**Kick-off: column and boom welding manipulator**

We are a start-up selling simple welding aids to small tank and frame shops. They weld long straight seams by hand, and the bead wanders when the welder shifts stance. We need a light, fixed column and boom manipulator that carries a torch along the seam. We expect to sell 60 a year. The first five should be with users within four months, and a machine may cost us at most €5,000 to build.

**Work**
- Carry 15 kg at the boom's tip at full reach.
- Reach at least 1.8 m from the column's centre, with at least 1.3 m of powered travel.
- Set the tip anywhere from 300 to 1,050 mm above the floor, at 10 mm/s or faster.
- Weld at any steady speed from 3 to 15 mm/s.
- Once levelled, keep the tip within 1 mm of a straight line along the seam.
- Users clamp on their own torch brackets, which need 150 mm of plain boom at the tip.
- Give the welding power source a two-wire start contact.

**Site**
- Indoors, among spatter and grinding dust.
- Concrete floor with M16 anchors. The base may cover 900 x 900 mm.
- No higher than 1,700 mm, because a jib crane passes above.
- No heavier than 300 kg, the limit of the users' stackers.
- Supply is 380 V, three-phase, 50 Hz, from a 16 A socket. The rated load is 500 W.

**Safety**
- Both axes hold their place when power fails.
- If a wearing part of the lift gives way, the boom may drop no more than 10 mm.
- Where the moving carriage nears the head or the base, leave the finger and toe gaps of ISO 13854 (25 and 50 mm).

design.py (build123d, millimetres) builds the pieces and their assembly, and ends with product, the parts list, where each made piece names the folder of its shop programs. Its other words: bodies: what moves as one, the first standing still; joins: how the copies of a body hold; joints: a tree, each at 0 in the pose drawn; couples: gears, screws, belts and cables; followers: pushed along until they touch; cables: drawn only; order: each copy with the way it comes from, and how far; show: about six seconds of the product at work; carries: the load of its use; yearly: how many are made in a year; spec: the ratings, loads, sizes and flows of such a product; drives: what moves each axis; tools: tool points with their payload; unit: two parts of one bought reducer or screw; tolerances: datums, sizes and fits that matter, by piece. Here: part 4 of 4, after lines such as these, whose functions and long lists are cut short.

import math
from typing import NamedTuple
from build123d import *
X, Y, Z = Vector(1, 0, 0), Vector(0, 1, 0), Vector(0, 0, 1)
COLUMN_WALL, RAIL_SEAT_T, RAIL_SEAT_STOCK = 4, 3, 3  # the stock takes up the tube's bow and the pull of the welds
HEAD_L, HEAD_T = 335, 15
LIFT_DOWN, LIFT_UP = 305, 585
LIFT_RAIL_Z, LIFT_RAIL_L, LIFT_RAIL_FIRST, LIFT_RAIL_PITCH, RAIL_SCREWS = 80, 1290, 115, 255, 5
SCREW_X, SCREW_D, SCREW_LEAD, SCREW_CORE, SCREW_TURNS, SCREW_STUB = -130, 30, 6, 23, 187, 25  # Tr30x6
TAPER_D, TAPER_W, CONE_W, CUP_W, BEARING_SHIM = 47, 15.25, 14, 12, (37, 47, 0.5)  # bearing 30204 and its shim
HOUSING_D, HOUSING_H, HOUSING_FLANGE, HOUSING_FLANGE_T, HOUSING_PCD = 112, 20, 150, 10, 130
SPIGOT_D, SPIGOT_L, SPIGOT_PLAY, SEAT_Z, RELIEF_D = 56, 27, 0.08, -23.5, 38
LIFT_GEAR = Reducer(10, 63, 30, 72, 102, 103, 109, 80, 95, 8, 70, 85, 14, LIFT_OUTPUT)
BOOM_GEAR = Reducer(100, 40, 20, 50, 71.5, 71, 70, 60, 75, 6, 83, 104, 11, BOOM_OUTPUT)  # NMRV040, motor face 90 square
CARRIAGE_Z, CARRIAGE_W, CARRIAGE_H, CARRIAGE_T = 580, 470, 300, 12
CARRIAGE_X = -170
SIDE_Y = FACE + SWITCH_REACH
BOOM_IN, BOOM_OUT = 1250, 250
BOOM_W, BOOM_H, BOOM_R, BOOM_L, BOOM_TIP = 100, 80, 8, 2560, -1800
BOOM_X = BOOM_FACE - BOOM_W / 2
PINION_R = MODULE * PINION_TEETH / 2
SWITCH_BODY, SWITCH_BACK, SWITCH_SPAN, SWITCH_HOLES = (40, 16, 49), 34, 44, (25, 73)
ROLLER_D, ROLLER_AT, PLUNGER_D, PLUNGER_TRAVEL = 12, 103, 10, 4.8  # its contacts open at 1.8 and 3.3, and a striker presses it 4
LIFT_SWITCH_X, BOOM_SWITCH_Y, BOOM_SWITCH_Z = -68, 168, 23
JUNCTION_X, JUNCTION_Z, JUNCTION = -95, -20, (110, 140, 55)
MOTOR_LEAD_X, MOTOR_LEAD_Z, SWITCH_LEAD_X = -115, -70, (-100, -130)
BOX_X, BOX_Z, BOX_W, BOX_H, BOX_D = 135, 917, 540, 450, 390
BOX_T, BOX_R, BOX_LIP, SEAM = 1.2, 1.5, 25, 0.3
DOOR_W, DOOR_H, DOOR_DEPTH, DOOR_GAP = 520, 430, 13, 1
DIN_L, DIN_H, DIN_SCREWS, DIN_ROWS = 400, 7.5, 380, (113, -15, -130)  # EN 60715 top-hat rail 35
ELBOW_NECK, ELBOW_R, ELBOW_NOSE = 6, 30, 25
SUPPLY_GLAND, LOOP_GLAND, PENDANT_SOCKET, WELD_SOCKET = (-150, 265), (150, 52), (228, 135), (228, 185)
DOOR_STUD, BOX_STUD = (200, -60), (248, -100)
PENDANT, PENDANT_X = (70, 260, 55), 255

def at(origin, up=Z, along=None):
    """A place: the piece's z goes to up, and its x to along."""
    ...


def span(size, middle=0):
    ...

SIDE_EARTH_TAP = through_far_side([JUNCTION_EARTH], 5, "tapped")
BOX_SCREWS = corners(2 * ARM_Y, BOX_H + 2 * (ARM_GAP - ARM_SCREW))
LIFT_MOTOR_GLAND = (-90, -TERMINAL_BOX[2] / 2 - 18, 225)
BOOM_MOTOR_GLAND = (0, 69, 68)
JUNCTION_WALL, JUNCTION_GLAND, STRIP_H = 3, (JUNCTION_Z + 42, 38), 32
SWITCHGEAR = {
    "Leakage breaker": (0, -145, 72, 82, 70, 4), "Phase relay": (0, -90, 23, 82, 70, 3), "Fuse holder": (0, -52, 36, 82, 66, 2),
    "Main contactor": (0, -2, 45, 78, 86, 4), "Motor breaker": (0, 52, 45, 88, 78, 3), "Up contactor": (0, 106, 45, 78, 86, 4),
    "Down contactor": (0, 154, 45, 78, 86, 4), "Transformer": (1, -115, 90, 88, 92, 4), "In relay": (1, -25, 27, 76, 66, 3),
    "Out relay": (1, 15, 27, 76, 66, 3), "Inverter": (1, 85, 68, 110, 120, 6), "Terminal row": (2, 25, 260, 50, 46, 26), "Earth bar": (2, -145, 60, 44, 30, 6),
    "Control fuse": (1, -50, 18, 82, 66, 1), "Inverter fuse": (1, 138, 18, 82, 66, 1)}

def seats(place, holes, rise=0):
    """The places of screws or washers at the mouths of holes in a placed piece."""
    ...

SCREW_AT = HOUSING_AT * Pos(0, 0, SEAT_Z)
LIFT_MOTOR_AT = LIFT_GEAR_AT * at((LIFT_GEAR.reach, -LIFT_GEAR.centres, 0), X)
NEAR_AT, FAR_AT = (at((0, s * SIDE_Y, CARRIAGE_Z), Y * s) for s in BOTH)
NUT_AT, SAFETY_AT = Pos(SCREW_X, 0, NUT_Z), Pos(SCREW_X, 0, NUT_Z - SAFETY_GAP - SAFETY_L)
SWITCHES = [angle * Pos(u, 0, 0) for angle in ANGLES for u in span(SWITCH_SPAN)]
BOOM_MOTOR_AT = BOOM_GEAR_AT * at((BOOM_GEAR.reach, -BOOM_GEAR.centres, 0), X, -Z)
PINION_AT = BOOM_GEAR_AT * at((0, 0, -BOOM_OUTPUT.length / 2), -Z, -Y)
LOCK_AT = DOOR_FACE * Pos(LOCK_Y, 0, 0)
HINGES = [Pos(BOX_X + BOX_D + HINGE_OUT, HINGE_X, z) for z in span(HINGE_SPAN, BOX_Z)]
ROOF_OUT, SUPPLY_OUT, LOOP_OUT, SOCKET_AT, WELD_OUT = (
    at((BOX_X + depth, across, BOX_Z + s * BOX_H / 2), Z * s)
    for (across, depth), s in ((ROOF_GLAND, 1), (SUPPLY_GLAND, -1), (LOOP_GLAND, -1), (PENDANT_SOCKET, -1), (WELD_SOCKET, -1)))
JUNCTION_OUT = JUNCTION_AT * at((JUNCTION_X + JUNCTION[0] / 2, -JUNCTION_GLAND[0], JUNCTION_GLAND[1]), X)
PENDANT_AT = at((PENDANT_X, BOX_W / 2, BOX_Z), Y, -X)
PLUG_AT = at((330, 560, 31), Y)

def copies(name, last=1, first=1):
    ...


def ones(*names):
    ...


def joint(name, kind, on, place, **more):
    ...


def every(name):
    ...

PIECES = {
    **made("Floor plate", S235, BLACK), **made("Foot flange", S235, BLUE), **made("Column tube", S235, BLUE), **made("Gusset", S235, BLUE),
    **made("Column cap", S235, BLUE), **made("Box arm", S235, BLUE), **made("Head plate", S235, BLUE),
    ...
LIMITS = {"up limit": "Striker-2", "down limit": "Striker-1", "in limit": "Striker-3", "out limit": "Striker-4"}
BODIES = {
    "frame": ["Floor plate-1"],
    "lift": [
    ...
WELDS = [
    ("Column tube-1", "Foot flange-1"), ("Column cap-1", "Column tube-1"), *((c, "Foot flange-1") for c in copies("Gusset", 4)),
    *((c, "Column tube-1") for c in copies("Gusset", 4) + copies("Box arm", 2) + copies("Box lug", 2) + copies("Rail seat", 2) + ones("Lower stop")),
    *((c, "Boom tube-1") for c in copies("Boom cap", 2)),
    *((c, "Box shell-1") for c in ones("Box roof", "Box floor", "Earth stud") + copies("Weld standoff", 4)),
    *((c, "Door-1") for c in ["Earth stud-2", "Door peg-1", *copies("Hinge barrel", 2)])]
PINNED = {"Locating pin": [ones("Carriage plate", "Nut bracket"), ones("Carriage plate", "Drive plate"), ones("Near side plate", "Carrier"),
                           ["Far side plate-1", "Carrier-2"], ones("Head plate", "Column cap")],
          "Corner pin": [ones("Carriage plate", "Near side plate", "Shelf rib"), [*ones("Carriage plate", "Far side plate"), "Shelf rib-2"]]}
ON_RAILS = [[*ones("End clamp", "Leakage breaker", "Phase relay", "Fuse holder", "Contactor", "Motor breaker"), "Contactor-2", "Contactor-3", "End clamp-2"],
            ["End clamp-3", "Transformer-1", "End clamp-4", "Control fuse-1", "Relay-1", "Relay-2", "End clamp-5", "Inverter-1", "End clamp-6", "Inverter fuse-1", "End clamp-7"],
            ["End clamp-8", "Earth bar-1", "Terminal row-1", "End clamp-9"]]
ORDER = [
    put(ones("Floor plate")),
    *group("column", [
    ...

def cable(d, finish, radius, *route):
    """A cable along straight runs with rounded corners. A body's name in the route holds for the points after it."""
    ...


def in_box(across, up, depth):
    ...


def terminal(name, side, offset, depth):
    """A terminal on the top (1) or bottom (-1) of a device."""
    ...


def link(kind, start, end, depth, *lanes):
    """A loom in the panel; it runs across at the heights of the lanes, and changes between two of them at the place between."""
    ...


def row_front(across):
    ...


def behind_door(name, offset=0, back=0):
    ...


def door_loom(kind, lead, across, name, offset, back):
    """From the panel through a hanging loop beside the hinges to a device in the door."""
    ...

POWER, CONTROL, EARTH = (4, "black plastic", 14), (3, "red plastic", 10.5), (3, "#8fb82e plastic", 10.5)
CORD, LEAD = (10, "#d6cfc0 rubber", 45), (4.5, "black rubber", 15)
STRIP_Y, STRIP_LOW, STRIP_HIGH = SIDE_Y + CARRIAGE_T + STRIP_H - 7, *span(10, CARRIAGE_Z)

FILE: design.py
LOOP_LOW, LOOP_R, BOND = 230, 110, seats(FAR_AT, SIDE_EARTH_TAP, 3.5)[0].position
LIFT_LEAD, BOOM_LEAD = (LIFT_MOTOR_AT * Pos(LIFT_MOTOR_GLAND)).position, (BOOM_MOTOR_AT * Pos(BOOM_MOTOR_GLAND)).position
ROOF, SUPPLY, LOOP, SOCKET, JUNCTION_END = (place.position for place in (ROOF_OUT, SUPPLY_OUT, LOOP_OUT, SOCKET_AT, JUNCTION_OUT))
LEAD_Z, PENDANT_END = CARRIAGE_Z + MOTOR_LEAD_Z, (PENDANT_AT * Pos(0, -PENDANT[1] / 2, PENDANT[2] / 2)).position


def hanging_loop():
    """880 of twelve-core trailing cable between two glands that point down. It keeps its full bend at the top of the stroke, and hangs about 30 over the foot at the lower buffer."""
    elbow, corner = JUNCTION_END + X * (ELBOW_NECK + ELBOW_R), Vector(LOOP.X, LOOP.Y, LOOP_LOW)
    start = terminal("Terminal row", -1, LOOP.Y - SWITCHGEAR["Terminal row"][1], LOOP_GLAND[1])
    down = cable(10, "black rubber", LOOP_R, "frame", start, corner, (corner + Vector(elbow.X, elbow.Y, LOOP_LOW)) / 2)
    up = cable(10, "black rubber", ELBOW_R, "lift", elbow - Z * (ELBOW_R + ELBOW_NOSE), elbow, JUNCTION_END - X * 25, (JUNCTION_X, SIDE_Y + CARRIAGE_T + STRIP_H, STRIP_HIGH))
    return {**down, "through": down["through"][:-1] + up["through"]}


# Rails: 380 V three-phase, 2 A, from the mains plug through the isolator, the 6 A leakage and overcurrent breaker and the main contactor;
#   220 V, 1 A, from one phase of that contactor and neutral, through the inverter's own fuse;
#   24 V AC, 4 A, from the transformer: both primary phases are fused 1 A, one pole of the secondary 4 A in a holder of its own, and the other is earthed.
# Lift motor (0.8 A, 3.5 A starting): motor breaker, up and down contactors (each breaks the other's coil), terminal row, cord through the roof.
#   Its brake is lifted by the rectifier in the terminal box, fed by the fourth pole of those contactors through the same cord.
# Boom motor (0.7 A, 1.05 A peak): inverter, terminal row, hanging loop, junction box, lead through the carriage plate.
# Limit switches: own leads, junction box, hanging loop. The first contact of each is in series with the coil of its direction's contactor or relay.
#   The second opens 2.5 further on, before the buffer, and drops the main contactor: a stuck contactor can't drive an axis into its stop.
# Emergency stops on door and pendant: in series with the phase relay and the main contactor's coil, which the reset button latches.
# Pendant: plug, socket, terminal row; its potentiometer sets the inverter. The lift runs only while its button is held.
# Weld start: the pendant's fifth button in series with a contact of the main contactor, terminal row, socket for the power source.
# Earth: cord, earth bar, the transformer's core and 0 V, studs in box and door, a screw in the column, both motor leads, and a core of the hanging loop to a screw in the carriage.
#   The boom carries no mains part, and strips round its end insulate it from the torch's bracket: no welding current may pass the guides.
CABLES = [
    cable(*CORD, "frame", row_front(-95), row_front(-95) + X * 50, Vector(SUPPLY.X - 70, SUPPLY.Y, row_front(0).Z), Vector(SUPPLY.X, SUPPLY.Y, row_front(0).Z),
          SUPPLY + Z * 10, SUPPLY - Z * 25, SUPPLY - Z * 70, (392, -105, 535), (345, 0, 445), (300, 170, 250), (330, 330, PLUG_AT.position.Z), PLUG_AT.position),
    cable(*CORD, "frame", LIFT_LEAD + Z * 48, LIFT_LEAD - Z * 15, ROOF + Z * 45, Vector(ROOF.X, ROOF.Y, BOX_Z + 60), Vector(ROOF.X, -75, BOX_Z - 50),
          Vector(ROOF.X, -75, row_front(0).Z), row_front(-75)),
    hanging_loop(),
    cable(7, "black rubber", 24, "lift", BOOM_LEAD - Y * 26, BOOM_LEAD + Y * 15, (BOOM_LEAD.X, -35, LEAD_Z - 5), (BOOM_LEAD.X, 100, LEAD_Z - 5), (BOOM_LEAD.X, BOOM_SWITCH_Y, LEAD_Z),
          (MOTOR_LEAD_X, BOOM_SWITCH_Y, LEAD_Z), (MOTOR_LEAD_X, STRIP_Y + 3, LEAD_Z), (MOTOR_LEAD_X, STRIP_Y + 3, STRIP_LOW)),
    *(cable(*LEAD, "lift", (LIFT_SWITCH_X, SIDE_Y - SWITCH_BACK, z), (LIFT_SWITCH_X, STRIP_Y, z), (LIFT_SWITCH_X, STRIP_Y, end))
      for z, end in zip(span(SWITCH_SPAN, CARRIAGE_Z), (STRIP_LOW, STRIP_HIGH))),
    *(cable(*LEAD, "lift", *((u, v, CARRIAGE_Z + BOOM_SWITCH_Z) for u, v in ((CARRIAGE_X - SWITCH_BACK, y), (x, y), (x, STRIP_Y))), (x, STRIP_Y, STRIP_HIGH))
      for x, y in zip(SWITCH_LEAD_X, span(SWITCH_SPAN, BOOM_SWITCH_Y))),
    cable(*EARTH, "lift", (BOND.X, STRIP_Y, STRIP_LOW), (BOND.X, STRIP_Y, BOND.Z), BOND),
    cable(8, "black rubber", 30, "frame", PENDANT_END, (PENDANT_END.X, PENDANT_END.Y, 80), (SOCKET.X, SOCKET.Y, 80), SOCKET - Z * 44),  # a spiral cord
    cable(6, "black rubber", 21, "frame", SOCKET + Z * 12, SOCKET + Z * 130, (SOCKET.X, 120, SOCKET.Z + 130), row_front(120) + X * 25, row_front(120)),
    cable(*LEAD, "frame", WELD_OUT.position + Z * 12, in_box(WELD_SOCKET[0], DIN_ROWS[2], WELD_SOCKET[1]), in_box(95, DIN_ROWS[2], WELD_SOCKET[1]), row_front(95)),
    door_loom(POWER, [row_front(-55), row_front(-55) + X * 110], 205, "Isolator", -5, 34),
    door_loom(POWER, [terminal("Leakage breaker", 1, 0, 60), in_box(-145, 195, 60), in_box(-145, 195, 190)], 212, "Isolator", 5, 26),
    door_loom(CONTROL, [row_front(-35), row_front(-35) + X * 100], 219, "Emergency stop", 5, 13),
    door_loom(CONTROL, [row_front(-15), row_front(-15) + X * 90], 226, "Power lamp", -5, 19),

    *(cable(*CONTROL, "door", behind_door(a, -5), behind_door(a, -5, 13), behind_door(b, 5, 13), behind_door(b, 5))
      for a, b in (("Emergency stop", "Reset button"), ("Reset button", "Power lamp"))),
    link(POWER, ("Leakage breaker", -1, 20), ("Phase relay", -1, 0), 35, 54),
    link(POWER, ("Leakage breaker", -1, 0), ("Fuse holder", -1, 0), 42, 54),
    link(POWER, ("Leakage breaker", -1, -20), ("Main contactor", -1, -10), 49, 54),
    link(POWER, ("Main contactor", 1, 10), ("Motor breaker", 1, 0), 49, 175),
    link(POWER, ("Main contactor", 1, 0), ("Inverter fuse", 1, 0), 56, 182, 190, 50),
    link(POWER, ("Inverter fuse", -1, 0), ("Inverter", -1, 20), 63, -88),
    link(POWER, ("Motor breaker", -1, 0), ("Up contactor", -1, -10), 49, 53),
    link(POWER, ("Up contactor", -1, 5), ("Down contactor", -1, 0), 49, 56),
    link(POWER, ("Up contactor", 1, 0), ("Down contactor", 1, -10), 49, 170),
    link(POWER, ("Down contactor", 1, 10), ("Terminal row", 1, 120), 49, 170, 198, -88),
    link(POWER, ("Fuse holder", 1, -9), ("Transformer", 1, -30), 56, 175, -195, 46),
    link(POWER, ("Fuse holder", 1, 9), ("Transformer", 1, -10), 49, 175, -195, 46),
    link(POWER, ("Inverter", -1, -10), ("Terminal row", 1, 90), 49, -88),
    link(CONTROL, ("Transformer", 1, 25), ("Control fuse", 1, 0), 63, 44),
    link(CONTROL, ("Control fuse", -1, 0), ("Terminal row", 1, -75), 42),
    link(CONTROL, ("Transformer", -1, 0), ("Terminal row", 1, -105), 49, -80),
    link(CONTROL, ("Phase relay", 1, -6), ("Terminal row", 1, -95), 35, 170, -190, -85),
    link(CONTROL, ("Phase relay", 1, 6), ("Main contactor", 1, -15), 35, 170),
    link(CONTROL, ("Main contactor", -1, 15), ("Terminal row", 1, 15), 35, 55),
    link(CONTROL, ("Up contactor", -1, 0), ("Terminal row", 1, 105), 35, 58, 164, -78),
    link(CONTROL, ("Down contactor", -1, 18), ("Terminal row", 1, 115), 35, -88),
    link(CONTROL, ("In relay", -1, 0), ("Terminal row", 1, -50), 42),
    link(CONTROL, ("Out relay", -1, 0), ("Terminal row", 1, -10), 42),
    link(CONTROL, ("In relay", 1, 0), ("Inverter", 1, -10), 70, 55),
    link(CONTROL, ("Out relay", 1, 0), ("Inverter", 1, -22), 63, 55),
    link(CONTROL, ("Inverter", -1, -25), ("Terminal row", 1, 35), 35),
    link(EARTH, ("Transformer", -1, -30), ("Earth bar", 1, 0), 38),
    link(EARTH, ("Terminal row", -1, -125), ("Earth bar", -1, 15), 35, -170),
    cable(*EARTH, "frame", terminal("Earth bar", -1, -15, 42), in_box(-160, -185, 42), in_box(BOX_STUD[0], -185, 42), in_box(*BOX_STUD, 42), in_box(*BOX_STUD, BOX_T + 12)),
    cable(*EARTH, "frame", in_box(*BOX_STUD, BOX_T + 12), in_box(*BOX_STUD, 30), in_box(BOX_STUD[0], BOX_SCREWS[2][1], 30), in_box(*BOX_SCREWS[2], 30), in_box(*BOX_SCREWS[2], 10)),
    cable(*EARTH, "frame", in_box(*BOX_STUD, BOX_T + 12), in_box(*BOX_STUD, 200), in_box(235, -40, 300), in_box(235, -40, 330), in_box(235, -195, 330),
          "door", in_box(DOOR_STUD[0], -195, 365), in_box(*DOOR_STUD, 365), in_box(*DOOR_STUD, BOX_D + DOOR_GAP + DOOR_DEPTH - BOX_T - 12)),
]

product = {
    "name": "Column and boom welding manipulator",
    "yearly": 60,
    "pieces": PIECES,
    "bodies": BODIES,
    "joins": [
        *([a, b, "weld"] for a, b in WELDS),
        *([c, host, "press"] for name, hosts in PINNED.items() for k, c in enumerate(every(name)) for host in hosts[k // 2]),
        ["Wear pin-1", "Safety nut-1", "press"], *([c, host, "press"] for c in every("Rack pin") for host in ones("Rack", "Boom tube")),
        *([c, "Carriage plate-1", "press"] for c in copies("Grommet", 3)), *([c, "Far side plate-1", "press"] for c in copies("Grommet", 8, 4)),
        *([c, f"DIN rail-{k}", "clamp"] for k, row in enumerate(ON_RAILS, 1) for c in row),
        *([c, "Box shell-1", "press"] for c in copies("Clinch nut", 4)), *([c, "Mounting plate-1", "press"] for c in copies("Clinch nut", 10, 5)),
        *([c, "Box shell-1", "snap"] for c in copies("Blanking plug", 8)), ["Door seal-1", "Door-1", "glue"],
        *([c, "Boom tube-1", "glue"] for c in copies("Narrow insulator", 2) + copies("Wide insulator", 2)), ["Pendant-1", "Box shell-1", "magnet"]],
    "joints": [
        # Lift and boom end at their limit switches; the boom's buffers meet their stops 5 further on, the lift's 35 at the lower stop and 37 at the head plate.
        # The carriage stops 59 under the head plate, 47 under the bearing housing, 91 over the foot (its guide blocks) and 87 over the foot's bolts: ISO 13854 asks 25 for fingers and 50 for toes.
        joint("lift", "slide", "frame", Pos(0, 0, CARRIAGE_Z), range=[-LIFT_DOWN, LIFT_UP]),
        joint("boom", "slide", "lift", at((BOOM_X, 0, CARRIAGE_Z), -Y), range=[-BOOM_IN, BOOM_OUT]),
        joint("lift screw", "hinge", "frame", SCREW_AT), joint("lift rotor", "hinge", "frame", LIFT_MOTOR_AT),
        joint("safety nut", "slide", "frame", NUT_AT, range=[-LIFT_DOWN, LIFT_UP]),  # it rides on the screw, and the follower pin keeps it from turning
        joint("pinion", "hinge", "lift", PINION_AT), joint("boom rotor", "hinge", "lift", BOOM_MOTOR_AT),
        *(joint(name, "slide", "lift", place * Pos(0, 0, ROLLER_AT), range=[-PLUNGER_TRAVEL, 0]) for name, place in zip(LIMITS, SWITCHES)),
        joint("door", "hinge", "frame", HINGES[0], range=[0, 180], lifts_off=True, after={"door latch": 90}, holds_by=["Lock cam-1", "Box shell-1"]),
        joint("door latch", "hinge", "door", LOCK_AT, range=[0, 90], holds_by=["Lock spindle-1", "Lock housing-1"])],
    "couples": [  # listed from each axis back to its motor, against the flow of power
        {"follows": "lift screw", "drive": "lift", "ratio": -360 / SCREW_LEAD, "between": ["Lead screw-1", "Lift nut-1"]},
        {"follows": "safety nut", "drive": "lift screw", "ratio": -SCREW_LEAD / 360, "between": ["Safety nut-1", "Lead screw-1"]},
        {"follows": "lift rotor", "drive": "lift screw", "ratio": LIFT_GEAR.ratio, "between": ["Lift worm-1", "Lift worm wheel-1"], "unit": True},
        {"follows": "pinion", "drive": "boom", "ratio": -math.degrees(1 / PINION_R), "between": ["Pinion shaft-1", "Rack-1"]},
        {"follows": "boom rotor", "drive": "pinion", "ratio": BOOM_GEAR.ratio, "between": ["Boom worm-1", "Boom worm wheel-1"], "unit": True}],
    "followers": [{"joint": name, "between": [f"Roller plunger-{k}", striker], "toward": 1} for k, (name, striker) in enumerate(LIMITS.items(), 1)],
    # Lift: 1.7 N m x 10 x 0.8 into a screw of 35% efficiency. Boom: 0.61 N m x 100 x 0.4 on a 15 mm radius; the inverter allows 150% of that.
    "drives": [
        {"joint": "lift", "by": ["Lift stator-1", "Lift rotor-1"], "rated": 4800, "peak": 9000, "speed": 14, "brake": True},
        {"joint": "boom", "by": ["Boom stator-1", "Boom rotor-1"], "rated": 1600, "peak": 2400, "speed": 20, "brake": False}],
    "tools": [{"on": "Boom cap-1", "at": [BOOM_X, BOOM_TIP, CARRIAGE_Z], "payload_kg": 15}],
    "cables": CABLES,
    "order": ORDER,
    "show": [
        {"move": {"lift": 500, "boom": -1100}, "seconds": 2},  # up and back, clear of the work
        {"move": {"lift": 250}, "seconds": 0.8},  # down to the seam
        {"move": {"boom": BOOM_OUT}, "seconds": 2.6, "steady": True},  # along the seam
        {"move": {"lift": 0, "boom": 0}, "seconds": 1.2}],
    # At full reach the tip drops about 5, half of it under the load. Levelled to rise 3.5 in 1000, the machine runs it within about 0.7 of a straight seam.
    "carries": [{"on": ["Boom cap-1"], "newtons": 150}],
    "spec": {
        "grams": 240000,
        "volts": 380, "watts": 500,
        "loads": [{"on": "Boom cap-1", "newtons": 150, "way": [0, 0, -1]}]},
    "tolerances": {
        "Bearing housing": {"general": "ISO 2768-mK", "datums": [[HOUSING_D / 2, 0, 0], [(SPIGOT_D - SPIGOT_PLAY) / 2, 0, -SPIGOT_L / 2]],
                            "features": [{"at": [TAPER_D / 2, 0, 0], "size": "H7", "position": 0.05, "ra": 1.6}]},
        "Head plate": {"general": "ISO 2768-mK", "datums": [[-SCREW_X, 0, 0], [SPIGOT_D / 2, 0, HEAD_T / 2]],
                       "features": [{"at": [SPIGOT_D / 2, 0, HEAD_T / 2], "size": "H8"}]},
        "Rail seat": {"general": "ISO 2768-mK", "datums": [[LIFT_RAIL_L / 2, 0, 0]], "features": [{"at": [LIFT_RAIL_L / 2, 0, RAIL_SEAT_T], "place": 0.05, "ra": 3.2}]},
        "together": [["Rack", "Boom tube"], ["Head plate", "Column cap"], ["Near side plate", "Carrier"], ["Far side plate", "Carrier"],
                     *(["Carriage plate", name] for name in ("Near side plate", "Far side plate", "Shelf rib", "Nut bracket", "Drive plate"))]},
}
